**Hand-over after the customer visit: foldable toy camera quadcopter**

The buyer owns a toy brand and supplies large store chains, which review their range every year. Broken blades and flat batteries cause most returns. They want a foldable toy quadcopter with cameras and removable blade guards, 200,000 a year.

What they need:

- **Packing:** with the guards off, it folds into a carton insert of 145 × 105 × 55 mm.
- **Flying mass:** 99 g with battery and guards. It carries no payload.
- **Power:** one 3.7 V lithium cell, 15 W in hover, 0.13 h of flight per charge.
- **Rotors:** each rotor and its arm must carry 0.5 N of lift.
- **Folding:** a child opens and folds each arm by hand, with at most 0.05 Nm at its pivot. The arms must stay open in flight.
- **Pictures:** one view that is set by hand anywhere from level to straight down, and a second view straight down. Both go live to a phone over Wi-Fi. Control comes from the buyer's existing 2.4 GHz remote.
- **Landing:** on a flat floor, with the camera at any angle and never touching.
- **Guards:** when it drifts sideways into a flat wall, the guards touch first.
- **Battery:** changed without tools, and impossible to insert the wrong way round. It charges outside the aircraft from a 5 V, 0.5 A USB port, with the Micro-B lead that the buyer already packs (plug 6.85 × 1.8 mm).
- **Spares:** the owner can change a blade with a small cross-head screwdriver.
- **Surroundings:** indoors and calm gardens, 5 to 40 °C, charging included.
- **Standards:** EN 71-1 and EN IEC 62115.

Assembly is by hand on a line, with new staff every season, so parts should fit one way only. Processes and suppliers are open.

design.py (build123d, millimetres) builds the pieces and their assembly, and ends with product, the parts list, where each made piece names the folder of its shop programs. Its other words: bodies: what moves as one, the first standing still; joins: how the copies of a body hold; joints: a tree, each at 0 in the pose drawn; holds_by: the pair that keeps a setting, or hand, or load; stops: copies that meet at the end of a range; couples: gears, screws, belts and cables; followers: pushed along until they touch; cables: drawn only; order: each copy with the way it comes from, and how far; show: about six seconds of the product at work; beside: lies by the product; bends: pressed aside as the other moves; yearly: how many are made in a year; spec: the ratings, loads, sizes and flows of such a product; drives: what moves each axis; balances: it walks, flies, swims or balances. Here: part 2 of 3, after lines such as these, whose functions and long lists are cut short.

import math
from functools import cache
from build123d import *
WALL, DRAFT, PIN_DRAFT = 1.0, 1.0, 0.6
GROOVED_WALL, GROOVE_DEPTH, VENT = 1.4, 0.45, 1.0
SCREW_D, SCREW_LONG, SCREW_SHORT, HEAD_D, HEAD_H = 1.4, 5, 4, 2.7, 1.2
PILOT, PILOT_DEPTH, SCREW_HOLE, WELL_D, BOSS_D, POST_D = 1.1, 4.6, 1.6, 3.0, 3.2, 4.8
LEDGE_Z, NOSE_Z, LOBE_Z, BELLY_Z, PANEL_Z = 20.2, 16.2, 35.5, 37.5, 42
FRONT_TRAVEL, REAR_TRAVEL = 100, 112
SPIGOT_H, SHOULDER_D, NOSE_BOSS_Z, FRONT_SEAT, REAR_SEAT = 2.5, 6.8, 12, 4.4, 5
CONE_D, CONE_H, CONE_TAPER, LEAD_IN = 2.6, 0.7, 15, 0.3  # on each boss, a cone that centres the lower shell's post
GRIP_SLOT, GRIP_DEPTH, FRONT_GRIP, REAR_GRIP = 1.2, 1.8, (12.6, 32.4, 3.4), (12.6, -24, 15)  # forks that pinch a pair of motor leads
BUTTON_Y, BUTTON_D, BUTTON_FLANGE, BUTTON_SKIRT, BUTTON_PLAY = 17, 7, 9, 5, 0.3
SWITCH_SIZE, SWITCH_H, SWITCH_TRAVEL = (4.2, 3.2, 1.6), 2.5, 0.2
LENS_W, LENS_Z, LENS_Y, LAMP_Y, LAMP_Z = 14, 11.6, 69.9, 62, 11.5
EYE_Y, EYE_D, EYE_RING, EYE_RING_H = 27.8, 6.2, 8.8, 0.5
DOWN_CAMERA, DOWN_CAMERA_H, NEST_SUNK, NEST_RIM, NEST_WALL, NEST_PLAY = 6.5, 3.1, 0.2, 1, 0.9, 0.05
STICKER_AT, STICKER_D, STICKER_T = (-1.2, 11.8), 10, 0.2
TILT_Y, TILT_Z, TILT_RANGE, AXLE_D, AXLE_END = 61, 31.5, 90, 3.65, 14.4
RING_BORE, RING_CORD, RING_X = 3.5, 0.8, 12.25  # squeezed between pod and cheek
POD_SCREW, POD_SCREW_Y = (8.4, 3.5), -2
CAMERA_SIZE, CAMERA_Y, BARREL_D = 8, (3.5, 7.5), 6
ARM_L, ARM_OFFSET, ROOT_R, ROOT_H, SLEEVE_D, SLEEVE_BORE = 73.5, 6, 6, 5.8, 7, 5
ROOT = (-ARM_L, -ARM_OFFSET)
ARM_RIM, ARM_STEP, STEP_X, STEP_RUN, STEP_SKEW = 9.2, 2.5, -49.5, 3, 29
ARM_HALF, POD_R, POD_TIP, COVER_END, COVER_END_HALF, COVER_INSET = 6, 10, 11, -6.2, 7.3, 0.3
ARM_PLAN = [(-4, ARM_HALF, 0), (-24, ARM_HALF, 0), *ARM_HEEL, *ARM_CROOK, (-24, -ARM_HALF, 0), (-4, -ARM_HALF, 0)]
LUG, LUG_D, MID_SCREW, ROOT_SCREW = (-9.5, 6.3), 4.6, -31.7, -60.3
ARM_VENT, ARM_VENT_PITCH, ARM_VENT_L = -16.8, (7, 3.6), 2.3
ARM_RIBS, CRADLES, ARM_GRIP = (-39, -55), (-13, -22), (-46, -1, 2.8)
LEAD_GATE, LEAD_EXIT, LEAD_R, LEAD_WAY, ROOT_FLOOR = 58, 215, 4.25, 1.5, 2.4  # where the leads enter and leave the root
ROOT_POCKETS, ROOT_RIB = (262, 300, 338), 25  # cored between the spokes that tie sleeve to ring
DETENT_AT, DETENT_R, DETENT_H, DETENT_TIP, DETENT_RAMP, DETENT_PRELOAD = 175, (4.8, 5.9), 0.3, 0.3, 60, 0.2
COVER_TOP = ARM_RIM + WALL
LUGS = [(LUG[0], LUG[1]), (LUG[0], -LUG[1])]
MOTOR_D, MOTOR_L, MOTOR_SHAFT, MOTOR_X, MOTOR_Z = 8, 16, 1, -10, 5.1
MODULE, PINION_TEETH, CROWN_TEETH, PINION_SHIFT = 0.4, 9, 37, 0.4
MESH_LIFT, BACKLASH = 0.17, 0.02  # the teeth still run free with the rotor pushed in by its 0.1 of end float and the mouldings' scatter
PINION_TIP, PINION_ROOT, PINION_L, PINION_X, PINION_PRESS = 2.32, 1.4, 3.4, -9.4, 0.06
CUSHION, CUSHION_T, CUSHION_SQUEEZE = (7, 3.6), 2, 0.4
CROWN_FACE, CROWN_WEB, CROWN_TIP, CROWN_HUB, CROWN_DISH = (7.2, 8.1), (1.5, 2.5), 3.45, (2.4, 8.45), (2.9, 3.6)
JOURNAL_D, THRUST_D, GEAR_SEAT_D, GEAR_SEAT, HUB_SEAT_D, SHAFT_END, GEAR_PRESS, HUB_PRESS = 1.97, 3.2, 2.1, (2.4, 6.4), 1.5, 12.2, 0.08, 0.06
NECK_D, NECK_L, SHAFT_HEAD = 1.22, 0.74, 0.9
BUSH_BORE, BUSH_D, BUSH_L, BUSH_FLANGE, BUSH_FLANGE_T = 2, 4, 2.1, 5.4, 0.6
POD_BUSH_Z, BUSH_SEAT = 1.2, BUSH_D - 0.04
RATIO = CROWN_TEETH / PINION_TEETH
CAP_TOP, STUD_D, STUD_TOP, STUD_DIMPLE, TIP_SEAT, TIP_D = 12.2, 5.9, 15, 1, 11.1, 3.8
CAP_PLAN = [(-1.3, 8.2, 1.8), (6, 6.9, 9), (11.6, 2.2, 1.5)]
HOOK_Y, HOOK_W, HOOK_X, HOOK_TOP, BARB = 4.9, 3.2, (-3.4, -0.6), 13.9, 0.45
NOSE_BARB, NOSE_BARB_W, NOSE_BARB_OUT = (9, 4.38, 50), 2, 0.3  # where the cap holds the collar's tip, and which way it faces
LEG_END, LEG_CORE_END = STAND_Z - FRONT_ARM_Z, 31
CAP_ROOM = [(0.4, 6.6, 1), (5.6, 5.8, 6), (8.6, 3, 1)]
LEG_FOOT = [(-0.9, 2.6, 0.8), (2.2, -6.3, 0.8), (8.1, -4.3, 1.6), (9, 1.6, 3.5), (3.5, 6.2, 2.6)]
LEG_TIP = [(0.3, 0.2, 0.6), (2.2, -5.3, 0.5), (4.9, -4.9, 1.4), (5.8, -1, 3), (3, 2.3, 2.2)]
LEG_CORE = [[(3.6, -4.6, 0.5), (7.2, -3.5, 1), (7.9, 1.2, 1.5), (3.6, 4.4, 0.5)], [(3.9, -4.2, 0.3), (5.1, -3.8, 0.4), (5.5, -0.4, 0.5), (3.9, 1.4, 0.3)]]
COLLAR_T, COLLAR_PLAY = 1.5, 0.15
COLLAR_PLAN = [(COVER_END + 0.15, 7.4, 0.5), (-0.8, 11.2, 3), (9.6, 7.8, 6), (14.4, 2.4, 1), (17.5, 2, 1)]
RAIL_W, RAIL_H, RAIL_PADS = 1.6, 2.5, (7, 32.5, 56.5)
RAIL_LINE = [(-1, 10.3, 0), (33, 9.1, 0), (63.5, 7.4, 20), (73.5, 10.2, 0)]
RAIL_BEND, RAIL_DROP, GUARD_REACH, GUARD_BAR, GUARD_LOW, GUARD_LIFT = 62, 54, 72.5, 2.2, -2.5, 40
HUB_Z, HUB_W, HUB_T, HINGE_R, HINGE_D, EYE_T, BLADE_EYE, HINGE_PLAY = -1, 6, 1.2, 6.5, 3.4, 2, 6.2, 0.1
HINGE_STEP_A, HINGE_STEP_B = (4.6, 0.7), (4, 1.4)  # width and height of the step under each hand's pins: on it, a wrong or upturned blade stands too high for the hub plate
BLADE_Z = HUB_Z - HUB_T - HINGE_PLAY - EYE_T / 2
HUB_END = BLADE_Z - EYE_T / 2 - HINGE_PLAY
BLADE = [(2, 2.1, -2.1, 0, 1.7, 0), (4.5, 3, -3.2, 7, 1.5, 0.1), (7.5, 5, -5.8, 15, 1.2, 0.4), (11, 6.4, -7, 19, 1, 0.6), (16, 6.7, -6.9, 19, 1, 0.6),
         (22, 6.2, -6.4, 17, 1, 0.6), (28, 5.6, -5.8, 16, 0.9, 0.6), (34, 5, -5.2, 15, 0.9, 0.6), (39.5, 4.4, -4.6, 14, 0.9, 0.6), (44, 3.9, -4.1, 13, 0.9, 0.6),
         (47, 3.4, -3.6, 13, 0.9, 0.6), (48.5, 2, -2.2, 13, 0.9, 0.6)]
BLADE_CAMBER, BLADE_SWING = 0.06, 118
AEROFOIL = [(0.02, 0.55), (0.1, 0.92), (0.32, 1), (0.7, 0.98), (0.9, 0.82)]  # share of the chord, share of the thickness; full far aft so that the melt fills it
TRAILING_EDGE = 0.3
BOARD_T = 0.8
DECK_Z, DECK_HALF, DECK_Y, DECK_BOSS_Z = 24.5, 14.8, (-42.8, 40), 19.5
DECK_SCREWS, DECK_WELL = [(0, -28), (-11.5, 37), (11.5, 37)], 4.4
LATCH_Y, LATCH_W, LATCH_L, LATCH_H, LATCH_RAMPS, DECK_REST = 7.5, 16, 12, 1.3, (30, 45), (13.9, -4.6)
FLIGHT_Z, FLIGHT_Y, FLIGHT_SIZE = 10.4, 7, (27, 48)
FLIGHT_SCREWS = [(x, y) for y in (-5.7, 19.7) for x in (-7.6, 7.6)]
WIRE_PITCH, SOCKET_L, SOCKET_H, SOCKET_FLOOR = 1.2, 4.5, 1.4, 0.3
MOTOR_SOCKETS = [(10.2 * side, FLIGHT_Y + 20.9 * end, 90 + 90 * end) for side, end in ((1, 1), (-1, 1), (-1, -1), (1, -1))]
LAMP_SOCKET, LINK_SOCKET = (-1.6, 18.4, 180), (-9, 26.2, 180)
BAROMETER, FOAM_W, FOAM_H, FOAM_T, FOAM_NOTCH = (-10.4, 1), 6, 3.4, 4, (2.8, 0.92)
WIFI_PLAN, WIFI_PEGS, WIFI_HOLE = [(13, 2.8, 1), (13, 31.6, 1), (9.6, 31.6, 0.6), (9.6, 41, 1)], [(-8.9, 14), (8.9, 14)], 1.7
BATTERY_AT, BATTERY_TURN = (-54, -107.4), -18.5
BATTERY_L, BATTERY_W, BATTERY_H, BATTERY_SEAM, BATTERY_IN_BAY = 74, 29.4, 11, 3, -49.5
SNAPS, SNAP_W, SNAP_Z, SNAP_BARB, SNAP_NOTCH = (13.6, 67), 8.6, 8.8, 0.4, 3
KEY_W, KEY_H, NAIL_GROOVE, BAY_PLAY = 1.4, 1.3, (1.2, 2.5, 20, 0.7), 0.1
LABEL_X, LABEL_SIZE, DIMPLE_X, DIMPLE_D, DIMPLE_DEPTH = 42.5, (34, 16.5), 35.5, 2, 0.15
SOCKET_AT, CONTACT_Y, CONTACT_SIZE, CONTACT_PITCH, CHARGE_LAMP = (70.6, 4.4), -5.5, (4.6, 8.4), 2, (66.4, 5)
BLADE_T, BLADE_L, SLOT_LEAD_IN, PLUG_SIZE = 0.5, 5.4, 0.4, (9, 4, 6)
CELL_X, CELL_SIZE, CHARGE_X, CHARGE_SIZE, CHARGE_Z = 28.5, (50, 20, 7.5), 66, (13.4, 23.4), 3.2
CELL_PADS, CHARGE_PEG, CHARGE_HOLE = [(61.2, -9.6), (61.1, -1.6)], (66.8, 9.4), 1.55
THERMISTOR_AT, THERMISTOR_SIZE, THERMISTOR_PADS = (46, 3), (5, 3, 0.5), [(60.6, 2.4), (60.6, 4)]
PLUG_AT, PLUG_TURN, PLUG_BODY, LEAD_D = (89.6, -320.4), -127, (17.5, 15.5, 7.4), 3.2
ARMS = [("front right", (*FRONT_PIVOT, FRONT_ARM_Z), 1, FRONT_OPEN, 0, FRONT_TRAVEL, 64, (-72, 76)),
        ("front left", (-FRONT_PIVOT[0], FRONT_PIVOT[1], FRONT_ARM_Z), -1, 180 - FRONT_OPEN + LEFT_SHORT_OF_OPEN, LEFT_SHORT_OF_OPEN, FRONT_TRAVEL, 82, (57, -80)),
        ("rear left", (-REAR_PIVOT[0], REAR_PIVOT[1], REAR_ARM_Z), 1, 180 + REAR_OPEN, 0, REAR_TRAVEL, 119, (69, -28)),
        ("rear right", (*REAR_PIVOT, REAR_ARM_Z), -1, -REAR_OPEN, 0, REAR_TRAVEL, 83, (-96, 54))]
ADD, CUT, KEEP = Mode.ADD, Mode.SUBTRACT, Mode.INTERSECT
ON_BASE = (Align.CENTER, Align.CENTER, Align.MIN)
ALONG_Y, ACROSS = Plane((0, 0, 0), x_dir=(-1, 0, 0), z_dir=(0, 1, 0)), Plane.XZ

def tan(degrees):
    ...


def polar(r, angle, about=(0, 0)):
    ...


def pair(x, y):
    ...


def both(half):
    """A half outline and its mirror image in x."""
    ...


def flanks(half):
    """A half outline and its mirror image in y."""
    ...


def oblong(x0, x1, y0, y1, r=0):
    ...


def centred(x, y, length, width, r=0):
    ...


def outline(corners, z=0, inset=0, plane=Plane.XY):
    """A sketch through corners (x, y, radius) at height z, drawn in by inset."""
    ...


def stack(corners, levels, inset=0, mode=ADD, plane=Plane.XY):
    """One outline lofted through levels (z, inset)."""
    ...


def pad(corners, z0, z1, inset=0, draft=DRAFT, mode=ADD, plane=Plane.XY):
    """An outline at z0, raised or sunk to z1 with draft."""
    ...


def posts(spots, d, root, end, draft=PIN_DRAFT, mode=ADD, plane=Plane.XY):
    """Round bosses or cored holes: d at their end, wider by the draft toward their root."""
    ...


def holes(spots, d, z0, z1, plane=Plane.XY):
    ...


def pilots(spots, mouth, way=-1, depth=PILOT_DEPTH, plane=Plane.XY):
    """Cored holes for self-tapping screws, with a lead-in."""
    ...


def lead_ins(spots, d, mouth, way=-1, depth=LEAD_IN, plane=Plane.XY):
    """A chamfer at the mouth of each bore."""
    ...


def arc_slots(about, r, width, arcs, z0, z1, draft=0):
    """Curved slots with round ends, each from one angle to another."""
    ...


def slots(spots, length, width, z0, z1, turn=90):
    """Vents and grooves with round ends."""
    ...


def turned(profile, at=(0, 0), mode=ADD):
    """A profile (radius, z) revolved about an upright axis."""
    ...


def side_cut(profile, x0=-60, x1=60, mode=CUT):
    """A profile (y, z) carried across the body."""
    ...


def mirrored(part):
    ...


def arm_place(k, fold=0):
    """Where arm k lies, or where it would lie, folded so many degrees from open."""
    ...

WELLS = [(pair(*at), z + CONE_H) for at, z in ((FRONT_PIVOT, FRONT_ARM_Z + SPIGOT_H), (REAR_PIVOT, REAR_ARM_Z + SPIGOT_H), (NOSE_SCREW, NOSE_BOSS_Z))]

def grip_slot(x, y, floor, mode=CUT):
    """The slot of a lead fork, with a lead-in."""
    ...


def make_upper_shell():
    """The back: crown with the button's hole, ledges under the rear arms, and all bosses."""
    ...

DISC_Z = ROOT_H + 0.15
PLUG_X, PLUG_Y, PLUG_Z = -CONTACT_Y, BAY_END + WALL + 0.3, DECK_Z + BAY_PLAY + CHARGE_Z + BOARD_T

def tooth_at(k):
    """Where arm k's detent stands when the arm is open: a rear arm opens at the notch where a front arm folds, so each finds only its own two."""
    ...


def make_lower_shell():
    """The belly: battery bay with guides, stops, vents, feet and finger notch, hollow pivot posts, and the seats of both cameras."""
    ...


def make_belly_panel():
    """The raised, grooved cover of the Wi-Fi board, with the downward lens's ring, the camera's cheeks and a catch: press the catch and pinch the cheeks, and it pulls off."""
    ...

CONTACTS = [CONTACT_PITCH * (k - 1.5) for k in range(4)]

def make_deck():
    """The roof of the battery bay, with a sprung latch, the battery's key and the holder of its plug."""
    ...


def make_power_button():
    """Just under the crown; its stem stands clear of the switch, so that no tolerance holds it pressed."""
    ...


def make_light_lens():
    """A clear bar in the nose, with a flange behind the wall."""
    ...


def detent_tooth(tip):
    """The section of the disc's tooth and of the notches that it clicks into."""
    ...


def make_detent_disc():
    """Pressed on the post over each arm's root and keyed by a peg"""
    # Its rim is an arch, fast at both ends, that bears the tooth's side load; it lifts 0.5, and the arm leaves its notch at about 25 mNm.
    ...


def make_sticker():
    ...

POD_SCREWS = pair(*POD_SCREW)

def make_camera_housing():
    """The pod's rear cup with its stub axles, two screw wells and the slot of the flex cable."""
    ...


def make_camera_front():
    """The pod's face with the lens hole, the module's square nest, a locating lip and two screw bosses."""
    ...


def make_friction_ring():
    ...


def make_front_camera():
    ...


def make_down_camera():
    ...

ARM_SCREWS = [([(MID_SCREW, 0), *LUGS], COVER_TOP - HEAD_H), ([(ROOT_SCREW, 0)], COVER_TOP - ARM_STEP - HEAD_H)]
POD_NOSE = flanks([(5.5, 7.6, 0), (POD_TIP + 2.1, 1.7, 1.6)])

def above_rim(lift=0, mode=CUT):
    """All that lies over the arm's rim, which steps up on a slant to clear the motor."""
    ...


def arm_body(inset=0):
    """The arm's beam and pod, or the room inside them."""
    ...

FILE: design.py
@cache
def make_arm_a():
    """An open channel: hollow root with detent notches, ribs, motor cradle, gear pod and bush seat."""
    with BuildPart() as ribs:
        for x in ARM_RIBS:
            pad(centred(x, 0, 1, 16), 0.5, 2.8, draft=0)
        for x in CRADLES:
            pad(centred(x, 0, 1.1, 16), 0.5, MOTOR_Z, draft=0.6)
        pad(centred(*ARM_GRIP[:2], 1.1, 16), 0.5, ARM_GRIP[2] + GRIP_DEPTH, draft=PIN_DRAFT)
        grip_slot(*ARM_GRIP)
        # The cushion, backed by a rib at the screw's boss, presses the motor against a forked rib round the pinion
        pad(oblong(MOTOR_X, MOTOR_X + 1.1, -8, 8), 0.5, MOTOR_Z + 1.2, draft=PIN_DRAFT)
        pad(centred(MOTOR_X + 0.5, 0, 2, 2 * PINION_TIP + 0.8), MOTOR_Z + 1.3, MOTOR_Z - PINION_TIP - 0.3, mode=CUT)
        back = MOTOR_X - MOTOR_L - CUSHION_T + CUSHION_SQUEEZE
        stack(oblong(back - 1.2, back, -CUSHION[1] / 2 - 0.1, CUSHION[1] / 2 + 0.1), [(0.5, 0), (7, 0.07), (7.6, 0.3)])
        pad(oblong(MID_SCREW + 1, back - 0.5, -0.55, 0.55), 0.5, 6.4, draft=PIN_DRAFT)
        holes([(0, MOTOR_Z)], MOTOR_D - 0.04, MOTOR_X - MOTOR_L + 1, MOTOR_X - 1, Plane.YZ)
        holes([(0, 0)], 2 * CROWN_FACE[1] + 1.2, 0, ARM_RIM)
        posts(LUGS, BOSS_D + 0.2, 0.5, ARM_RIM - 1.1)
        posts([ROOT], 2 * ROOT_R + 0.04, 0.5, ROOT_H)
        pad(oblong(ROOT_R - 1, 15, -0.6, 0.6), 0.5, ROOT_FLOOR + 0.4, draft=0, plane=Plane(Location(ROOT, ROOT_RIB)))  # from the root to the screw's boss
        add(arm_body(WALL / 2), mode=KEEP)
    with BuildPart() as arm:
        add(arm_body())
        stack(POD_NOSE, [(3.4, 1.2), (4.4, 0.1), (ARM_RIM + 1, 0)])
        posts(LUGS, LUG_D - 0.1, ARM_RIM - 1.1, 2.4)
        add(arm_body(WALL), mode=CUT)
        above_rim()
        add(ribs.part)
        holes(LUGS, LUG_D + 0.3, ARM_RIM - 1.1, ARM_RIM + 1)
        for spots, seat in ARM_SCREWS:
            posts(spots[:1], BOSS_D, 0.5, seat - 0.9)
            pilots(spots, seat - 0.9)
        pilots([(POD_TIP, 0)], ARM_RIM, depth=3.7)
        turned([(BUSH_SEAT / 2, -0.6), (3, -0.6), (3.6, 0.1), (3.1, 0.9), (3, POD_BUSH_Z), (BUSH_SEAT / 2, POD_BUSH_Z)])
        holes([(0, 0)], BUSH_SEAT, -1, 2)
        posts([(0, 0)], BUSH_SEAT, POD_BUSH_Z, POD_BUSH_Z - 0.3, 30, CUT)
        # The root: ring and sleeve on a thick floor, tied by spokes toward the beam, with the leads' way in and out
        holes([ROOT], 2 * ROOT_R + 0.4, ROOT_H, ARM_RIM)
        turned([(0, 0), (ROOT_R - 0.5, 0), (ROOT_R - 0.1, 0.4), (ROOT_R, ROOT_H), (0, ROOT_H)], ROOT)
        arc_slots(ROOT, LEAD_R, LEAD_WAY, [(LEAD_GATE, LEAD_EXIT + 20)], ROOT_H, ROOT_FLOOR, PIN_DRAFT)
        arc_slots(ROOT, LEAD_R - 0.2, 1.1, [(angle, angle + 8) for angle in ROOT_POCKETS], ROOT_H, ROOT_FLOOR, PIN_DRAFT)
        turned([(0, 0), (SLEEVE_BORE / 2 + 0.25, 0), (SLEEVE_BORE / 2 + 0.03, 0.3), (SLEEVE_BORE / 2, SPIGOT_H), (SLEEVE_BORE / 2 + 0.04, ROOT_H - 0.5), (SLEEVE_BORE / 2 + 0.35, ROOT_H), (0, ROOT_H)], ROOT, CUT)
        pad(centred(ROOT_R - 0.3, 0, 2.6, 2.4), ROOT_H + 0.1, ROOT_FLOOR, draft=2, mode=CUT, plane=Plane(Location(ROOT, LEAD_GATE)))
        arc_slots(ROOT, LEAD_R, LEAD_WAY - 0.1, [(LEAD_EXIT - 30, LEAD_EXIT + 19)], 0, ROOT_FLOOR)  # passes the motor's plug
        for angle in (tooth_at(0), tooth_at(2), tooth_at(2) + REAR_TRAVEL):
            pad(detent_tooth(ROOT_H - DETENT_H), DETENT_R[0] - 0.3, ROOT_R + 0.1, draft=0, mode=CUT, plane=Plane(Location(ROOT, angle) * Plane.YZ.location))
    return arm.part


def make_arm_b():
    return mirrored(make_arm_a())


@cache
def make_arm_cover_a():
    """The stepped strip that shuts the arm and keeps its motor in the cradle: four vents, two lugs, four sunk screws."""
    with BuildPart() as over:
        above_rim(0, ADD)
    with BuildPart() as cover:
        pad(ARM_PLAN, 0, COVER_TOP + 1, COVER_INSET, 0)
        pad(oblong(LUG[0], 0, -COVER_END_HALF, COVER_END_HALF), 0, COVER_TOP + 1, draft=0)
        pad(oblong(COVER_END, 1, -10, 10), -1, 20, draft=0, mode=CUT)
        holes([ROOT], 2 * ROOT_R + 0.5, -1, 20)
        add(over.part, mode=KEEP)
        above_rim(WALL)
        for spots, seat in ARM_SCREWS:
            posts(spots, LUG_D, seat - 0.9, seat + HEAD_H, 0)
            holes(spots, WELL_D - 0.1, seat, seat + 2)
            holes(spots, SCREW_HOLE, seat - 1, seat)
        pad(centred(ARM_VENT, 0, 1.1, 6.4), ARM_RIM + 0.1, MOTOR_Z + 2.4, draft=0)  # saddle on the motor
        for y in (-4.25, 4.25):
            pad(centred(-40, y * 0.93, 8, 0.9), ARM_RIM + 0.1, ARM_RIM - 1, draft=0)  # locating lips
        holes([(0, MOTOR_Z)], MOTOR_D - 0.04, ARM_VENT - 1, ARM_VENT + 1, Plane.YZ)
        slots([(ARM_VENT + i * ARM_VENT_PITCH[0] / 2, j * ARM_VENT_PITCH[1] / 2) for i in (-1, 1) for j in (-1, 1)], ARM_VENT_L, VENT, ARM_RIM, COVER_TOP, 0)
    return cover.part


def make_arm_cover_b():
    return mirrored(make_arm_cover_a())


HOOKS = [oblong(*HOOK_X, y - HOOK_W / 2, y + HOOK_W / 2, 0.3) for y in (-HOOK_Y, HOOK_Y)]
HOOK_Z = COVER_TOP + COLLAR_T + BARB - COLLAR_PLAY
NOSE_BARB_Z = HOOK_Z - BARB + NOSE_BARB_OUT


def barb_windows(mode, top):
    for y in (-HOOK_Y, HOOK_Y):
        pad(oblong(HOOK_X[0] - 1, HOOK_X[0], y - HOOK_W / 2 + 0.3, y + HOOK_W / 2 - 0.3), ARM_RIM - 0.1, top, draft=0, mode=mode)


def nose_barbs(profile, mode=ADD):
    """A profile (outward, z) on both flanks of the cap's nose."""
    x, y, facing = NOSE_BARB
    for way in (1, -1):
        pad(profile, -NOSE_BARB_W / 2, NOSE_BARB_W / 2, draft=0, mode=mode, plane=Plane(Location((x, way * y), way * facing) * ACROSS.location))


def pod_cap(leg):
    """The pod's lid: a rounded triangle on a flange, the stud of the lower bush, and the guard's hooks."""
    with BuildPart() as cap:
        posts([(0, 0)], 2 * (POD_R - COVER_INSET), ARM_RIM, COVER_TOP, 0)
        pad(POD_NOSE, ARM_RIM, COVER_TOP, COVER_INSET, 0)
        pad(oblong(-12, COVER_END + 0.1, -12, 12), ARM_RIM - 1, COVER_TOP + 1, draft=0, mode=CUT)
        pad(flanks(CAP_PLAN), COVER_TOP, CAP_TOP)
        pad(flanks(CAP_ROOM), ARM_RIM, CAP_TOP - WALL, draft=0, mode=CUT)
        turned([(0, ARM_RIM), (STUD_D / 2 - 0.03, ARM_RIM), (STUD_D / 2, CAP_TOP - WALL), (STUD_D / 2 - 0.06, STUD_TOP, 0.5), (0, STUD_TOP)])
        posts([(0, 0)], STUD_DIMPLE, STUD_TOP, STUD_TOP - DIMPLE_DEPTH, 60, CUT)
        if leg:
            loft([outline(LEG_FOOT, CAP_TOP - 0.5), outline(LEG_TIP, LEG_END)], ruled=True)
            loft([outline(LEG_CORE[0], CAP_TOP - WALL - 0.01), outline(LEG_CORE[1], LEG_CORE_END)], ruled=True, mode=CUT)
            pad(LEG_TIP, LEG_END, LEG_END - 5, 0.9, 1, CUT)
        holes([(0, 0)], BUSH_SEAT, ARM_RIM - 1, ARM_RIM + BUSH_L + 0.2)
        posts([(0, 0)], BUSH_D - 0.6, ARM_RIM, STUD_TOP - 1.1, 2, CUT)
        posts([(0, 0)], BUSH_SEAT, ARM_RIM, ARM_RIM + 0.3, 30, CUT)
        for hook, y in zip(HOOKS, (-HOOK_Y, HOOK_Y)):
            pad(hook, COVER_TOP - 0.1, HOOK_TOP, draft=0.6)
            barb = [(HOOK_X[0] + 0.1, HOOK_Z - BARB - 0.1), (HOOK_X[0] - BARB, HOOK_Z), (HOOK_X[0] - BARB, HOOK_Z + 0.4), (HOOK_X[0] + 0.1, HOOK_TOP)]
            pad(barb, -y - HOOK_W / 2 + 0.3, -y + HOOK_W / 2 - 0.3, draft=0, plane=ACROSS)
        barb_windows(CUT, COVER_TOP + 0.1)
        nose_barbs(oblong(0, 1, ARM_RIM - 0.1, COVER_TOP + 0.1), CUT)
        nose_barbs([(-0.9, HOOK_Z - BARB), (0, HOOK_Z - BARB), (NOSE_BARB_OUT, NOSE_BARB_Z), (0, CAP_TOP + 0.5), (-0.9, CAP_TOP + 0.5)])
        posts([(POD_TIP, 0)], TIP_D, ARM_RIM, TIP_SEAT, 0)
        holes([(POD_TIP, 0)], WELL_D, TIP_SEAT, CAP_TOP + 1)
        holes([(POD_TIP, 0)], SCREW_HOLE, ARM_RIM - 1, CAP_TOP)
        pad(oblong(COVER_END - 2, COVER_END + 1.4, -2.2, 2.2), ARM_RIM - 1, ARM_RIM, draft=0)  # tongue under the cover
        for angle in (-100, 100):
            posts([polar(POD_R - WALL - 0.7, angle)], 1.2, ARM_RIM + 0.1, ARM_RIM - 1.2, 0)  # locating pegs
    return cap.part


@cache
def make_rear_cap():
    return pod_cap(leg=False)


@cache
def make_leg_cap_a():
    return pod_cap(leg=True)


def make_leg_cap_b():
    return mirrored(make_leg_cap_a())


def rail_side(above, below):
    """The guard's rails from the side, about their middle line: level, then bent toward the rotor's plane."""
    z, run = COVER_TOP + RAIL_H / 2, 20
    def line(out):
        x = RAIL_BEND + out * tan(RAIL_DROP / 2)
        return [(-20, z + out, 0), (x, z + out, 12 + out if abs(out) < 5 else 0), (*polar(run, -RAIL_DROP, (x, z + out)), 0)]
    return [*line(above), *reversed(line(-below))]


@cache
def make_guard():
    """A collar that clips round the pod's cap, two rails and an end bar beyond the blades' tips."""
    with BuildPart() as guard:
        for way in (1, -1):
            pad([*((x, way * (y + RAIL_W / 2), r) for x, y, r in RAIL_LINE), *((x, way * (y - RAIL_W / 2), r) for x, y, r in reversed(RAIL_LINE))], GUARD_LOW, 14, -0.15, 0.6)
        pad(oblong(GUARD_REACH - GUARD_BAR, GUARD_REACH + 1, -RAIL_LINE[-1][1] + 0.5, RAIL_LINE[-1][1] - 0.5), GUARD_LOW, 14)
        (x0, y0, _), (x1, y1, _), (x2, y2, _), _ = RAIL_LINE
        middle = lambda x: y0 + (y1 - y0) * (x - x0) / (x1 - x0) if x < x1 else y1 + (y2 - y1) * (x - x1) / (x2 - x1)
        posts([(x, way * middle(x)) for x in RAIL_PADS for way in (1, -1)], RAIL_W + 0.5, GUARD_LOW, 14)  # ejector pads
        pad(rail_side(RAIL_H / 2, RAIL_H / 2), -20, 20, draft=0, mode=KEEP, plane=ACROSS)
        pad(oblong(GUARD_REACH, GUARD_REACH + 9, -20, 20), GUARD_LOW, 14, draft=-DRAFT, mode=CUT)
        pad(flanks(COLLAR_PLAN), COVER_TOP, COVER_TOP + COLLAR_T, draft=0)
        for window in (flanks(CAP_PLAN), *HOOKS):
            pad(window, COVER_TOP - 1, COVER_TOP + 4, -COLLAR_PLAY, 0, CUT)
        holes([(0, 0)], STUD_D + 2 * COLLAR_PLAY, COVER_TOP - 1, COVER_TOP + 4)
        holes([(POD_TIP, 0)], TIP_D + 2 * COLLAR_PLAY, COVER_TOP - 1, COVER_TOP + 4)
    return guard.part


# ---------------------------------------------------------------- drive

CUSHION_PLAN = centred(0, 0, *CUSHION, 0.6)


def make_motor_can():
    with BuildPart() as can:
        turned([(0, -MOTOR_L), (MOTOR_D / 2, -MOTOR_L), (MOTOR_D / 2, 0, 0.4), (MOTOR_SHAFT / 2 + 0.02, 0), (MOTOR_SHAFT / 2 + 0.02, 2 - MOTOR_L), (0, 2 - MOTOR_L)])
    return can.part


def make_motor_rotor():
    with BuildPart() as rotor:
        turned([(0, 2.05 - MOTOR_L), (MOTOR_SHAFT / 2, 2.05 - MOTOR_L), (MOTOR_SHAFT / 2, 3.8), (MOTOR_SHAFT / 2 - 0.15, 4), (0, 4)])
    return rotor.part


def make_motor_cushion():
    """A self-adhesive rubber pad on the motor's tail, squeezed by a fifth: it holds the can against turning."""
    with BuildPart() as cushion:
        pad(CUSHION_PLAN, 0, CUSHION_T, draft=0)
    return cushion.part


PINION_BASE = MODULE * PINION_TEETH / 2 * math.cos(math.radians(20))


def half_tooth(r):
    """Half the angle, in degrees, of the pinion's involute tooth at radius r."""
    involute = lambda a: math.tan(a) - a
    at_pitch = (math.pi / 2 + 2 * PINION_SHIFT * tan(20)) / PINION_TEETH
    return math.degrees(at_pitch + involute(math.radians(20)) - involute(math.acos(min(PINION_BASE / r, 1))))


@cache
def make_pinion():
    """9 teeth of module 0.4, pressed on the knurl of the motor's shaft until flush with its end."""
    radii = [PINION_BASE, (PINION_BASE + PINION_TIP) / 2, PINION_TIP]
    with BuildPart() as pinion:
        with BuildSketch():
            with BuildLine():
                for k in range(PINION_TEETH):
                    at, pitch, foot = 360 * k / PINION_TEETH, 360 / PINION_TEETH, half_tooth(PINION_BASE)
                    rising, falling = ([polar(r, at + way * half_tooth(r)) for r in radii] for way in (-1, 1))
                    ThreePointArc(*rising)
                    Line(rising[-1], falling[-1])
                    ThreePointArc(*falling)
                    Polyline(falling[0], polar(PINION_ROOT, at + foot), polar(PINION_ROOT, at + pitch - foot), polar(PINION_BASE, at + pitch - foot))
            make_face()
            Circle((MOTOR_SHAFT - PINION_PRESS) / 2, mode=CUT)
        extrude(amount=PINION_L)
        lead_ins([(0, 0)], MOTOR_SHAFT - PINION_PRESS, 0, 1)
    return pinion.part


def crown_tooth(r):
    """The crown gear's tooth at radius r: the rack that rolls on the pinion there."""
    rolling = r / RATIO
    slope = math.tan(math.acos(PINION_BASE / rolling))
    half = math.pi * r / CROWN_TEETH - math.radians(half_tooth(rolling)) * rolling - BACKLASH / 2
    width = lambda z: half + (MOTOR_Z - rolling - z - MESH_LIFT) * slope
    foot = CROWN_WEB[1] - 0.05
    return outline([(-width(foot), foot), (width(foot), foot), (width(CROWN_TIP), CROWN_TIP), (-width(CROWN_TIP), CROWN_TIP)], r, plane=Plane.YZ)


@cache
def make_crown_gear():
    """37 face teeth on a dished web with six holes, pressed over the shaft's knurl against its collar."""
    bore = (GEAR_SEAT_D - GEAR_PRESS) / 2
    with BuildPart() as tooth:
        loft([crown_tooth(r) for r in CROWN_FACE], ruled=True)
    with BuildPart() as gear:
        rim, (inner, outer) = CROWN_FACE[1] + 0.1, CROWN_DISH
        turned([(bore + 0.2, CROWN_HUB[0]), (inner, CROWN_HUB[0]), (outer, CROWN_WEB[0]), (rim, CROWN_WEB[0]), (rim, CROWN_WEB[1]), (outer + 0.4, CROWN_WEB[1]), (inner + 0.4, CROWN_HUB[0] + WALL),
                (2.1, CROWN_HUB[0] + WALL), (2.03, CROWN_HUB[1]), (bore, CROWN_HUB[1]), (bore, CROWN_HUB[0] + LEAD_IN)])
        holes([polar(5.4, 60 * k) for k in range(6)], 2.4, 0, CROWN_HUB[1])
        with PolarLocations(0, CROWN_TEETH):
            add(tooth.part)
    return gear.part


NECK, SHAFT_TOP, THRUST_Z = (HUB_END - NECK_L, HUB_END), HUB_END - NECK_L - SHAFT_HEAD, POD_BUSH_Z + BUSH_FLANGE_T
SHAFT_TIP = [(0, SHAFT_TOP), (HUB_SEAT_D / 2 - 0.2, SHAFT_TOP), (HUB_SEAT_D / 2, SHAFT_TOP + LEAD_IN)]
SHAFT_COLLAR = [(THRUST_D / 2, THRUST_Z), (THRUST_D / 2, GEAR_SEAT[0]), (GEAR_SEAT_D / 2, GEAR_SEAT[0])]


def make_rotor_shaft():
    """Two ground journals, straight-knurled seats for gear and hub, and a neck for the hub plate."""
    # The collar bears the thrust on the pod's bush and stops the gear; collar and hub shoulder alone set the end float.
    r, tip, neck = JOURNAL_D / 2, HUB_SEAT_D / 2, NECK_D / 2
    with BuildPart() as shaft:
        turned([*SHAFT_TIP, (tip, NECK[0]), (neck, NECK[0]), (neck, NECK[1]), (tip, NECK[1]), (tip, HUB_Z), (r, HUB_Z), (r, THRUST_Z), *SHAFT_COLLAR,
                (GEAR_SEAT_D / 2, GEAR_SEAT[1]), (r, GEAR_SEAT[1]), (r, SHAFT_END - LEAD_IN), (r - 0.2, SHAFT_END), (0, SHAFT_END)])
    return shaft.part


def make_bush():
    with BuildPart() as bush:
        turned([(BUSH_BORE / 2, BUSH_FLANGE_T), (BUSH_FLANGE / 2, BUSH_FLANGE_T), (BUSH_FLANGE / 2, 0), (BUSH_D / 2, 0), (BUSH_D / 2, 0.2 - BUSH_L), (BUSH_D / 2 - 0.15, -BUSH_L), (BUSH_BORE / 2, -BUSH_L)])
    return bush.part


HINGES = pair(HINGE_R, 0)


def hub_bar(z):
    with BuildSketch(Plane.XY.offset(z)) as bar:
        SlotCenterToCenter(2 * HINGE_R, HUB_W)
    return bar.sketch


def keyed_hub(width, height):
    """A bar on the shaft's shoulder with two hollow hinge pins, each on a step that keys its blade."""
    with BuildPart() as hub:
        extrude(hub_bar(HUB_Z), -HUB_T)
        posts([(0, 0)], 4, HUB_Z - HUB_T, HUB_END, 0)
        posts(HINGES, HINGE_D, HUB_Z - HUB_T, HUB_END, 0)
        posts(HINGES, width, HUB_Z - HUB_T, HUB_Z - HUB_T - height, 0)
        holes([(0, 0)], HUB_SEAT_D - HUB_PRESS, HUB_Z, HUB_END)
        lead_ins([(0, 0)], HUB_SEAT_D - HUB_PRESS, HUB_Z, depth=0.15)
        pilots(HINGES, HUB_END, 1)
    return hub.part


def make_hub_a():
    return keyed_hub(*HINGE_STEP_A)


def make_hub_b():
    return keyed_hub(*HINGE_STEP_B)


def make_hub_plate():
    """Keeps both blades on their pins; its slot slides into the shaft's neck, so that the hub can't leave the shaft."""
    with BuildPart() as plate:
        extrude(hub_bar(HUB_END), -WALL)
        chamfer(plate.edges().group_by(Axis.Z)[0], 0.3)
        holes(HINGES, SCREW_HOLE, HUB_END, HUB_END - WALL)
        for width, z in ((NECK_D + 0.05, HUB_END), (HUB_SEAT_D + 0.1, HUB_END - NECK_L + 0.05)):
            slots([(0, HUB_W / 2)], HUB_W + width, width, z, HUB_END - WALL)
    return plate.part


def blade_point(share, x, lead, trail, pitch, thickness, rise):
    """A point of a blade section's mean line, a share of the chord behind the leading edge; the thrust is toward -z."""
    camber, y = BLADE_CAMBER * (lead - trail) * min(pitch / 10, 1), lead + (trail - lead) * share
    return Vector(x, y, -y * tan(pitch) - rise - 4 * camber * share * (1 - share))


def blade_section(*row):
    """A cambered aerofoil with a round nose and a thin trailing edge; at the eye it is a full neck."""
    thickness = row[4]
    edge = max(TRAILING_EDGE, 2 * (thickness - WALL) - 0.2)
    stations = [*((share, thickness * part) for share, part in AEROFOIL), (1, edge)]
    top, bottom = ([blade_point(share, *row) + Vector(0, 0, way * t / 2) for share, t in stations] for way in (-1, 1))
    run = [math.sqrt(share) for share, _ in stations]
    skin = Edge.make_spline([*top[::-1], blade_point(0, *row), *bottom], parameters=[*(1 - u for u in run[::-1]), 1, *(1 + u for u in run)])
    return Face(Wire([skin, Edge.make_line(bottom[-1], top[-1])]))


def keyed_blade(width, height):
    """A twisted, cambered blade on an eye that swings on the hub's pin, recessed for the step of its own hand's hub."""
    with BuildPart() as blade:
        loft([blade_section(*row) for row in BLADE])
        Cylinder(BLADE_EYE / 2, EYE_T)
        Cylinder(HINGE_D / 2 + HINGE_PLAY, EYE_T, mode=CUT)
        holes([(0, 0)], width + 2 * HINGE_PLAY, EYE_T / 2 - height - HINGE_PLAY, EYE_T / 2)
    return blade.part


@cache
def make_blade_a():
    return keyed_blade(*HINGE_STEP_A)


def make_blade_b():
    return mirrored(keyed_blade(*HINGE_STEP_B))


# ---------------------------------------------------------------- boards and bought parts

FLIGHT_PLAN, CHARGE_PLAN = centred(0, 0, *FLIGHT_SIZE, 1), centred(0, 0, *CHARGE_SIZE, 1)
NEST_WINDOW = centred(0, EYE_Y, *[DOWN_CAMERA + 2 * (NEST_PLAY + NEST_WALL) + 0.8] * 2, 0.6)


def bare_board(plan, spots, d, windows=()):
    with BuildPart() as board:
        pad(plan, 0, BOARD_T, draft=0)
        holes(spots, d, 0, BOARD_T)
        for window in windows:
            pad(window, 0, BOARD_T, draft=0, mode=CUT)
    return board.part


def on_flight(x, y):
    """A point of the body on the flight board, whose parts face the crown."""
    return -x, y - FLIGHT_Y


def on_charge(x, y):
    return x - CHARGE_X, y


def make_flight_board():
    return bare_board(FLIGHT_PLAN, [on_flight(*p) for p in FLIGHT_SCREWS], SCREW_HOLE)

def make_wifi_board():
    return bare_board(both(WIFI_PLAN), WIFI_PEGS, WIFI_HOLE, [NEST_WINDOW])


def make_charge_board():
    return bare_board(CHARGE_PLAN, [on_charge(*CHARGE_PEG)], CHARGE_HOLE)


FOAM_PLAN = both([(FOAM_NOTCH[0] / 2, FOAM_NOTCH[1], 0), (FOAM_NOTCH[0] / 2, 0, 0), (FOAM_W / 2, 0, 0), (FOAM_W / 2, FOAM_H, 0.6)])


def make_barometer_foam():
    """A bridge that lies on the barometer's port."""
    with BuildPart() as foam:
        pad(FOAM_PLAN, 0, FOAM_T, draft=0)
    return foam.part


def make_switch_body():
    with BuildPart() as body:
        Box(*SWITCH_SIZE, align=ON_BASE)
        holes([(0, 0)], 2.1, 0.55, SWITCH_H)
    return body.part


def make_switch_plunger():
    with BuildPart() as plunger:
        posts([(0, 0)], 2, 0.55 + SWITCH_TRAVEL, SWITCH_H, 0)
    return plunger.part


def make_head_lamp():
    with BuildPart() as lamp:
        turned([(0, 0), (1.9, 0), (1.9, 1), (1.5, 1), (1.5, 5.2, 1.45), (0, 5.2)])
        for x in (-1.25, 1.25):
            pad(centred(x, 0, 0.5, 0.5), 0, -4, draft=0)
    return lamp.part


def make_battery_plug():
    """Four pointed blades toward the bay, two for each pole; solder tags behind."""
    width, depth, height = PLUG_SIZE
    with BuildPart() as plug:
        pad(oblong(-width / 2, width / 2, 0, depth), 0, height, draft=0)
        for x in CONTACTS:
            pad([(x + across, y) for across, y, _ in both([(0.1, -BLADE_L, 0), (BLADE_T / 2, 0.5 - BLADE_L, 0), (BLADE_T / 2, depth + 2.4, 0)])], 2.6, 4.8, draft=0)
    return plug.part


def plug_plan(ways, key=1):
    """A wire plug from above; one clipped corner keys it, on the right or, with key -1, on the left."""
    half, end = WIRE_PITCH * ways / 2 + 0.3, SOCKET_L / 2 - 0.5
    return [(key * x, y) for x, y in ((-half, -end), (half, -end), (half, end - 0.6), (half - 0.6, end), (-half, end))]


def wire_socket(ways, key=1):
    with BuildPart() as socket:
        Box(WIRE_PITCH * ways + 1.8, SOCKET_L, SOCKET_H, align=ON_BASE)
        stack(plug_plan(ways, key), [(SOCKET_FLOOR, 0), (SOCKET_H - LEAD_IN, 0), (SOCKET_H, -0.2)], mode=CUT)
        pad(centred(0, -SOCKET_L / 2, WIRE_PITCH * ways - 0.2, 1.2), SOCKET_FLOOR + 0.3, SOCKET_H, draft=0, mode=CUT)
    return socket.part


def wire_plug(ways, key=1):
    with BuildPart() as plug:
        pad(plug_plan(ways, key), SOCKET_FLOOR, SOCKET_H + 0.05, -0.01, 0)
    return plug.part


def make_motor_a_socket():
    return wire_socket(2)


def make_motor_a_plug():
    return wire_plug(2)


def make_motor_b_socket():
    return wire_socket(2, -1)


def make_motor_b_plug():
    return wire_plug(2, -1)


def make_lamp_socket():
    return wire_socket(3)


def make_lamp_plug():
    return wire_plug(3)


def make_link_socket():
    return wire_socket(4)


def make_link_plug():
    return wire_plug(4)


def screw(length):
    with BuildPart() as part:
        turned([(0, -length), (0.15, -length), (SCREW_D / 2, 1.1 - length), (SCREW_D / 2, 0), (HEAD_D / 2, 0), (HEAD_D / 2, 0.65), (0.95, 1.16), (0, 1.16)])
        for length, width in ((1.5, 0.35), (0.35, 1.5)):
            pad(centred(0, 0, length, width), 0.5, 1.2, draft=0, mode=CUT)
    return part.part


@cache
def make_long_screw():
    return screw(SCREW_LONG)


@cache
def make_short_screw():
    return screw(SCREW_SHORT)


# ---------------------------------------------------------------- battery and lead

BATTERY_PLAN = flanks([(0, BATTERY_W / 2, 0.6), (BATTERY_L, BATTERY_W / 2, 2)])
SNAP_SPOTS = [(x, way) for x in SNAPS for way in (1, -1)]
SNAP_Y = BATTERY_W / 2 - WALL - 0.15
SNAP_SIDE = [(SNAP_Y - 1.05, BATTERY_SEAM), (SNAP_Y, BATTERY_SEAM), (SNAP_Y + 0.07, SNAP_Z + 0.05), (SNAP_Y + 0.15 + SNAP_BARB, SNAP_Z + 0.05),
             (SNAP_Y + 0.15 + SNAP_BARB, SNAP_Z + 0.3), (SNAP_Y - 0.05, SNAP_Z + 2), (SNAP_Y - 0.9, SNAP_Z + 2)]
DENT = oblong(LATCH_Y - BATTERY_IN_BAY - 2.5, LATCH_Y - BATTERY_IN_BAY + 1.4, -3.6, 3.6, 0.3)
KEY_REBATE = oblong(-1, BATTERY_L + 1, BATTERY_W / 2 - KEY_W, BATTERY_W)
NAIL_PLAN = oblong(*NAIL_GROOVE[:2], -NAIL_GROOVE[2] / 2, NAIL_GROOVE[2] / 2, 0.3)
CONTACT_X, CONTACT_Z = BATTERY_L - WALL - 0.3 - CONTACT_SIZE[0] / 2, CHARGE_Z + BOARD_T


def snap_notches():
    """The lid's four notches, whose floors are the ledges for the barbs."""
    for x, way in SNAP_SPOTS:
        pad(centred(x, way * (BATTERY_W / 2 - SNAP_NOTCH + 2), SNAP_W, 4), SNAP_Z, BATTERY_H + 1, draft=0, mode=CUT)


@cache
def make_battery_tray():
    """The lower half of the case: four barbed tabs, the charge board's stands, the latch's dent, a rebate that keys it and a groove for the nail."""
    with BuildPart() as room:
        pad(BATTERY_PLAN, BATTERY_SEAM, WALL, WALL)
        pad(KEY_REBATE, 0, KEY_H + 0.9, -0.9, 0, CUT)
        pad(NAIL_PLAN, 0, NAIL_GROOVE[3] + 0.9, -0.9, 0, CUT)
    with BuildPart() as tray:
        pad(BATTERY_PLAN, BATTERY_SEAM, 0)
        add(room.part, mode=CUT)
        for x, way in SNAP_SPOTS:
            pad(centred(x, way * (SNAP_Y - 0.4), SNAP_W + 2, 1.4), 0.5, BATTERY_SEAM)
            pad(centred(x, way * (SNAP_Y + 1.96), SNAP_W, 4), 0, BATTERY_SEAM, mode=CUT)
        for x, way in SNAP_SPOTS:
            with BuildPart(mode=Mode.PRIVATE) as tab:
                side_cut([(way * y, z) for y, z in SNAP_SIDE], x - SNAP_W, x + SNAP_W, ADD)
                pad(centred(x, 0, SNAP_W - 1.1, 40), BATTERY_SEAM - 1, BATTERY_H, mode=KEEP)
            add(tab.part)
        for x in (CHARGE_X - 2.8, CHARGE_X + 2.2):
            pad(centred(x, 0, 1, 16), 0.5, CHARGE_Z, draft=0)
        posts([CHARGE_PEG], CHARGE_HOLE - 0.15, 0.5, CHARGE_Z + BOARD_T, 0)
        pad(DENT, 0.5, LATCH_H + 0.9, -0.9, 0)  # a closed dent for the deck's latch
        pad(DENT, -0.1, LATCH_H, draft=0, mode=CUT)
        pad(KEY_REBATE, -0.1, KEY_H, draft=0, mode=CUT)
        pad(NAIL_PLAN, -0.1, NAIL_GROOVE[3], draft=0, mode=CUT)
    return tray.part


def lid_ports(mode):
    """The mouth of the contact block, in the end wall."""
    pad(centred(BATTERY_L, CONTACT_Y, 4, CONTACT_SIZE[1] - 0.2), BATTERY_SEAM - 0.1, CONTACT_Z + 5.2, mode=mode)


@cache
def make_battery_lid():
    """The upper half: label recess with its dimple, four snap windows, and the holes of socket, lamp and contact block."""
    with BuildPart() as lid:
        stack(BATTERY_PLAN, [(BATTERY_SEAM, 0), (BATTERY_H - 0.4, 0.1), (BATTERY_H, 0.5)])
        pad(BATTERY_PLAN, BATTERY_SEAM, BATTERY_H - 1.1, WALL, 0.6, CUT)
        snap_notches()
        pad(centred(LABEL_X, 0, *LABEL_SIZE, 1), BATTERY_H + 1, BATTERY_H - 0.2, draft=0, mode=CUT)
        posts([(DIMPLE_X, 0)], DIMPLE_D + 1.6, BATTERY_H - 1, BATTERY_H - 1.1 - DIMPLE_DEPTH, 45)
        posts([(DIMPLE_X, 0)], DIMPLE_D, BATTERY_H - 0.2, BATTERY_H - 0.2 - DIMPLE_DEPTH, 60, CUT)
        lid_ports(CUT)
        pad(centred(*SOCKET_AT, 3.2, 8.1, 0.6), BATTERY_H + 1, BATTERY_H - 2, draft=0, mode=CUT)
        pad(centred(CONTACT_X + 0.4, CONTACT_Y, 2.6, 7.4), BATTERY_H + 1, BATTERY_H - 2, draft=0, mode=CUT)
        holes([CHARGE_LAMP], 1.3, BATTERY_H - 2, BATTERY_H + 1)
    return lid.part


def make_cell():
    with BuildPart() as cell:
        Box(*CELL_SIZE, align=ON_BASE)
        fillet(cell.edges().filter_by(Axis.X), 2)
    return cell.part


def make_thermistor():
    """A film thermistor, taped on the cell's face."""
    with BuildPart() as film:
        Box(*THERMISTOR_SIZE, align=ON_BASE)
    return film.part


def make_contact_block():
    """Four slots with flared mouths, which draw the blades in from 0.6 to either side."""
    face, half = CONTACT_SIZE[0] / 2, BLADE_T / 2 + 0.05
    with BuildPart() as block:
        Box(*CONTACT_SIZE, BATTERY_H - 1.15 - CONTACT_Z, align=ON_BASE)
        for y in CONTACTS:
            pad([(x, y + across) for x, across, _ in flanks([(-1.4, half, 0), (face - 0.7, half, 0), (face, half + SLOT_LEAD_IN, 0)])], 2.2, 7, draft=0, mode=CUT)
    return block.part


def make_usb_socket():
    """Micro-B, upright: its mouth takes the 6.85 x 1.8 plug."""
    with BuildPart() as socket:
        pad(centred(0, 0, 2.6, 7.6, 0.6), 0, BATTERY_H - 0.4 - CONTACT_Z, draft=0)
        pad(centred(0, 0, 1.85, 6.9, 0.4), 2.4, 9, draft=0, mode=CUT)
    return socket.part


def make_micro_plug():
    """Micro-B: 6.85 x 1.8, with two latch springs that press in the socket."""
    with BuildPart() as plug:
        pad(centred(0, 0, 1.8, 6.85, 0.4), -4.6, 0, draft=0)
        for y in (-2.4, 2.4):
            pad(centred(0, y, 1.89, 0.6), -4, -2.4, draft=0)
        stack(centred(0, 0, 6, 10.4, 2.2), [(0, 0), (11, 0), (13, 0.6)])
        posts([(0, 0)], 4, 13, 18, 5)
    return plug.part


def make_usb_grip():
    length, width, height = PLUG_BODY
    with BuildPart() as grip:
        pad(centred(0, 0, width, height, 1.5), -length, 0, draft=0, plane=Plane.YZ)
        for k in range(3):
            posts([(0, 0)], 6.2 - 0.5 * k, -length - 2 * k - 0.6, -length - 2 * k - 2, 0, plane=Plane.YZ)
        posts([(0, 0)], 4.4, -length, -length - 6, 0, plane=Plane.YZ)
    return grip.part


def make_usb_shell():
    """USB Type-A: 12 x 4.5."""
    with BuildPart() as shell:
        pad(centred(0, 0, 12, 4.5, 0.4), 0, 12, draft=0, plane=Plane.YZ)
        pad(centred(0, -0.95, 11.4, 2), 3, 12, draft=0, mode=CUT, plane=Plane.YZ)
        for y in (-3, 3):
            pad(centred(6.2, y, 2, 2.5), 1.95, 3, draft=0, mode=CUT)
    return shell.part


# ---------------------------------------------------------------- places

FLIP = Rot(180, 0, 0)
AT_ARM = [arm_place(k, None) for k in range(4)]
AT_MOTOR = [at * Pos(MOTOR_X, 0, MOTOR_Z) * Rot(0, 90, 0) for at in AT_ARM]
AT_HUB = [at * Rot(0, 0, arm[6]) for at, arm in zip(AT_ARM, ARMS)]
AT_BLADE = [[hub * Rot(0, 0, 180 * i) * Pos(HINGE_R, 0, BLADE_Z) * Rot(0, 0, swing) for i, swing in enumerate(arm[7])] for hub, arm in zip(AT_HUB, ARMS)]
AT_PLATE = [hub * Rot(0, 0, 180 if arm[7][0] < 0 else 0) for hub, arm in zip(AT_HUB, ARMS)]
AT_DISC = [arm_place(k) * Pos(ROOT[0], arm[2] * ROOT[1], DISC_Z) * Rot(0, 0, arm[2] * tooth_at(k)) for k, arm in enumerate(ARMS)]
AT_POD = Pos(0, TILT_Y, TILT_Z)
AT_SWITCH = Pos(0, BUTTON_Y, FLIGHT_Z - BOARD_T) * FLIP
*AT_MOTOR_SOCKET, AT_LAMP_SOCKET = (Location((x, y, FLIGHT_Z), (0, 0, turn)) for x, y, turn in (*MOTOR_SOCKETS, LAMP_SOCKET))
AT_LINK_SOCKET = Location((*LINK_SOCKET[:2], BELLY_Z + BOARD_T), (0, 0, LINK_SOCKET[2]))
AT_BATTERY = Location(BATTERY_AT, BATTERY_TURN)
AT_USB = Location((*PLUG_AT, PLUG_BODY[2] / 2), (0, 0, PLUG_TURN))

if __name__ == "__main__":
    arm_b, cover_b, blade_b, bush, can, armature, shaft = make_arm_b(), make_arm_cover_b(), make_blade_b(), make_bush(), make_motor_can(), make_motor_rotor(), make_rotor_shaft()
    hub_a, hub_b, hub_plate, disc, cushion, long_screw, short_screw = make_hub_a(), make_hub_b(), make_hub_plate(), make_detent_disc(), make_motor_cushion(), make_long_screw(), make_short_screw()
    assembly = Compound(children=[
        Location() * make_upper_shell(),  # Upper shell-1
        Location() * make_lower_shell(),  # Lower shell-1
        Location() * make_belly_panel(),  # Belly panel-1
        Location() * make_deck(),  # Deck-1
        Pos(0, BUTTON_Y) * make_power_button(),  # Power button-1
        Pos(0, LENS_Y) * make_light_lens(),  # Light lens-1
        Pos(0, LAMP_Y, LAMP_Z) * Rot(-90, 0, 0) * make_head_lamp(),  # Head lamp-1
        Pos(0, FLIGHT_Y, FLIGHT_Z) * Rot(0, 180, 0) * make_flight_board(),  # Flight board-1
        AT_SWITCH * make_switch_body(),  # Power switch-1
        AT_SWITCH * make_switch_plunger(),  # Switch plunger-1
        Pos(*BAROMETER, FLIGHT_Z - BOARD_T) * Rot(-90, 0, 0) * Pos(0, 0, -FOAM_T / 2) * make_barometer_foam(),  # Barometer foam-1
        Pos(PLUG_X, PLUG_Y, PLUG_Z) * make_battery_plug(),  # Battery plug-1
        *[at * make_motor_a_socket() for at in AT_MOTOR_SOCKET[0::2]],  # Motor A socket
        *[at * make_motor_b_socket() for at in AT_MOTOR_SOCKET[1::2]],  # Motor B socket
        *[at * make_motor_a_plug() for at in AT_MOTOR_SOCKET[0::2]],  # Motor A plug
        *[at * make_motor_b_plug() for at in AT_MOTOR_SOCKET[1::2]],  # Motor B plug
        AT_LAMP_SOCKET * make_lamp_socket(),  # Lamp socket-1
        AT_LAMP_SOCKET * make_lamp_plug(),  # Lamp plug-1
        Pos(0, 0, BELLY_Z) * make_wifi_board(),  # Wifi board-1
        AT_LINK_SOCKET * make_link_socket(),  # Link socket-1
        AT_LINK_SOCKET * make_link_plug(),  # Link plug-1
        Pos(0, EYE_Y, BELLY_Z - NEST_SUNK) * make_down_camera(),  # Down camera-1
        Pos(*STICKER_AT, PANEL_Z) * make_sticker(),  # Sticker-1
        AT_POD * make_camera_housing(),  # Camera housing-1
        AT_POD * make_camera_front(),  # Camera front-1
        AT_POD * Pos(0, CAMERA_Y[0]) * Rot(-90, 0, 0) * make_front_camera(),  # Front camera-1
        *[AT_POD * Pos(x, POD_SCREW_Y, z) * Rot(90, 0, 0) * long_screw for x, z in POD_SCREWS],  # Camera screw
        *[AT_POD * Pos(x, y) * Rot(0, 90, 0) * make_friction_ring() for x, y in pair(RING_X, 0)],  # Friction ring
        *[Pos(x, y, z + WALL) * long_screw for spots, z in WELLS for x, y in spots],  # Body screw
        *[Pos(x, y, DECK_BOSS_Z + WALL) * long_screw for x, y in DECK_SCREWS],  # Deck screw
        *[Pos(x, y, FLIGHT_Z) * short_screw for x, y in FLIGHT_SCREWS],  # Board screw
        *[at * disc for at in AT_DISC],  # Detent disc
        *[at * make_arm_a() for at in AT_ARM[0::2]],  # Arm A
        *[at * arm_b for at in AT_ARM[1::2]],  # Arm B
        *[at * make_arm_cover_a() for at in AT_ARM[0::2]],  # Arm cover A
        *[at * cover_b for at in AT_ARM[1::2]],  # Arm cover B
        AT_ARM[0] * make_leg_cap_a(),  # Leg cap A-1
        AT_ARM[1] * make_leg_cap_b(),  # Leg cap B-1
        *[at * make_rear_cap() for at in AT_ARM[2:]],  # Rear cap
        *[at * Pos(x, y, seat) * long_screw for at in AT_ARM for spots, seat in ARM_SCREWS for x, y in spots],  # Cover screw
        *[at * Pos(POD_TIP, 0, TIP_SEAT) * long_screw for at in AT_ARM],  # Cap screw
        *[at * make_guard() for at in AT_ARM],  # Guard
        *[at * Pos(0, 0, POD_BUSH_Z) * bush for at in AT_ARM],  # Pod bush
        *[at * Pos(0, 0, ARM_RIM) * FLIP * bush for at in AT_ARM],  # Cap bush
        *[at * can for at in AT_MOTOR],  # Motor
        *[at * armature for at in AT_MOTOR],  # Motor rotor
        *[at * Pos(MOTOR_Z - WALL - CUSHION[0] / 2 - 0.2, 0, -MOTOR_L - CUSHION_T) * cushion for at in AT_MOTOR],  # Motor cushion
        *[at * Pos(0, 0, PINION_X - MOTOR_X) * make_pinion() for at in AT_MOTOR],  # Pinion
        *[at * make_crown_gear() for at in AT_ARM],  # Crown gear
        *[at * shaft for at in AT_ARM],  # Rotor shaft
        *[at * hub_a for at in AT_HUB[0::2]],  # Hub A
        *[at * hub_b for at in AT_HUB[1::2]],  # Hub B
        *[at * hub_plate for at in AT_PLATE],  # Hub plate
        *[at * Pos(x, y, HUB_END - WALL) * FLIP * short_screw for at in AT_HUB for x, y in HINGES],  # Hub screw
        *[at * make_blade_a() for blades in AT_BLADE[0::2] for at in blades],  # Blade A
        *[at * blade_b for blades in AT_BLADE[1::2] for at in blades],  # Blade B
        AT_BATTERY * make_battery_tray(),  # Battery tray-1
        AT_BATTERY * make_battery_lid(),  # Battery lid-1
        AT_BATTERY * Pos(CELL_X, 0, WALL) * make_cell(),  # Cell-1
        AT_BATTERY * Pos(*THERMISTOR_AT, WALL + CELL_SIZE[2]) * make_thermistor(),  # Thermistor-1
        AT_BATTERY * Pos(CHARGE_X, 0, CHARGE_Z) * make_charge_board(),  # Charge board-1
        AT_BATTERY * Pos(CONTACT_X, CONTACT_Y, CONTACT_Z) * make_contact_block(),  # Contact block-1
        AT_BATTERY * Pos(*SOCKET_AT, CONTACT_Z) * make_usb_socket(),  # USB socket-1
        AT_BATTERY * Pos(*SOCKET_AT, BATTERY_H + 0.1) * make_micro_plug(),  # Micro plug-1
        AT_USB * make_usb_grip(),  # USB grip-1
        AT_USB * make_usb_shell(),  # USB shell-1
    ])

# ---------------------------------------------------------------- product

GREY, BLACK, WHITE = "#e4e0d6 plastic", "#1c1b1d plastic", "white plastic"
MOTOR = "coreless brushed motor 816, 3.7 V, 55000 rpm, 3.8 mNm stalled, knurled 1 mm shaft"
SWITCH, LEAD = "tact switch 4.2 x 3.2 x 2.5, 1.6 N", "USB charging lead, Type-A to Micro-B, 0.4 m"
BLADE_CONNECTOR = "4-way blade battery connector, 2 mm pitch, 7 A a blade"
LONG, SHORT = ({"bought": f"TAPPING {SCREW_D}x{length}", "finish": "nickel"} for length in (SCREW_LONG, SCREW_SHORT))
BUSH = {"bought": "oil-filled sintered bronze flanged bush 2 x 4 x 2.7", "material": "sintered bronze", "finish": "bronze", "grams": 0.2}


def made(name, material="ABS", finish=GREY, **more):
    return {name: {"folder": name.lower().replace(" ", "_"), "material": material, "finish": finish, **more}}


def bought(name, sold_as, finish, grams, **more):
    return {name: {"bought": sold_as, "finish": finish, "grams": grams, **more}}


def connector(name, ways, key="keyed"):
    """Socket and plug of one bought wire-to-board pair."""
    sold_as = f"{ways}-way wire-to-board connector, 1.2 mm pitch, {key}, top entry, 2.5 A"
    return {**bought(f"{name} socket", f"{sold_as}, socket", WHITE, 0.04), **bought(f"{name} plug", f"{sold_as}, crimped plug", BLACK, 0.03)}


def copies(name, first, count=1):
    return [f"{name}-{first + k}" for k in range(count)]


def arm_copies(k):
    """The names of arm k's copies."""
    hand, n = "AB"[k % 2], k // 2 + 1
    names = {piece: f"{piece}-{k + 1}" for piece in ("Guard", "Pod bush", "Cap bush", "Motor", "Motor rotor", "Motor cushion", "Pinion", "Crown gear", "Rotor shaft", "Detent disc",
                                                     "Hub plate", "Cap screw")}
    return {**names, "Hub": f"Hub {hand}-{n}", "Motor socket": f"Motor {hand} socket-{n}", "Motor plug": f"Motor {hand} plug-{n}", "Arm": f"Arm {hand}-{n}", "Cover": f"Arm cover {hand}-{n}", "Cap": f"Leg cap {hand}-1" if k < 2 else f"Rear cap-{k - 1}",
            "Cover screws": copies("Cover screw", 4 * k + 1, 4), "Hub screws": copies("Hub screw", 2 * k + 1, 2), "Blades": copies(f"Blade {hand}", 2 * n - 1, 2)}


def point(place):
    return [round(v, 3) for v in place.position]


def heading(place, x, y, z):
    return [round(v, 5) for v in (place * Pos(x, y, z)).position - place.position]


def cable(d, finish, *runs):
    """A lead through runs of (body, points), heading at each point midway between its way in and its way out."""
    way = [(body, Vector(p)) for body, points in runs for p in points]
    toward = lambda k: sum(((b[1] - a[1]).normalized() for a, b in zip(way[max(k - 1, 0):k + 1], way[max(k - 1, 0) + 1:k + 2])), Vector()).normalized()
    return {"d": d, "finish": f"{finish} plastic", "through": [[body, [round(v, 2) for v in p], [round(v, 3) for v in toward(k)]] for k, (body, p) in enumerate(way)]}


def into_plug(at, across):
    """A lead's last two points, so many pitches off the middle of its plug."""
    return [tuple((at * Pos(across * WIRE_PITCH, -SOCKET_L / 2 + y, SOCKET_H - 0.4)).position) for y in (-0.6, 0.5)]
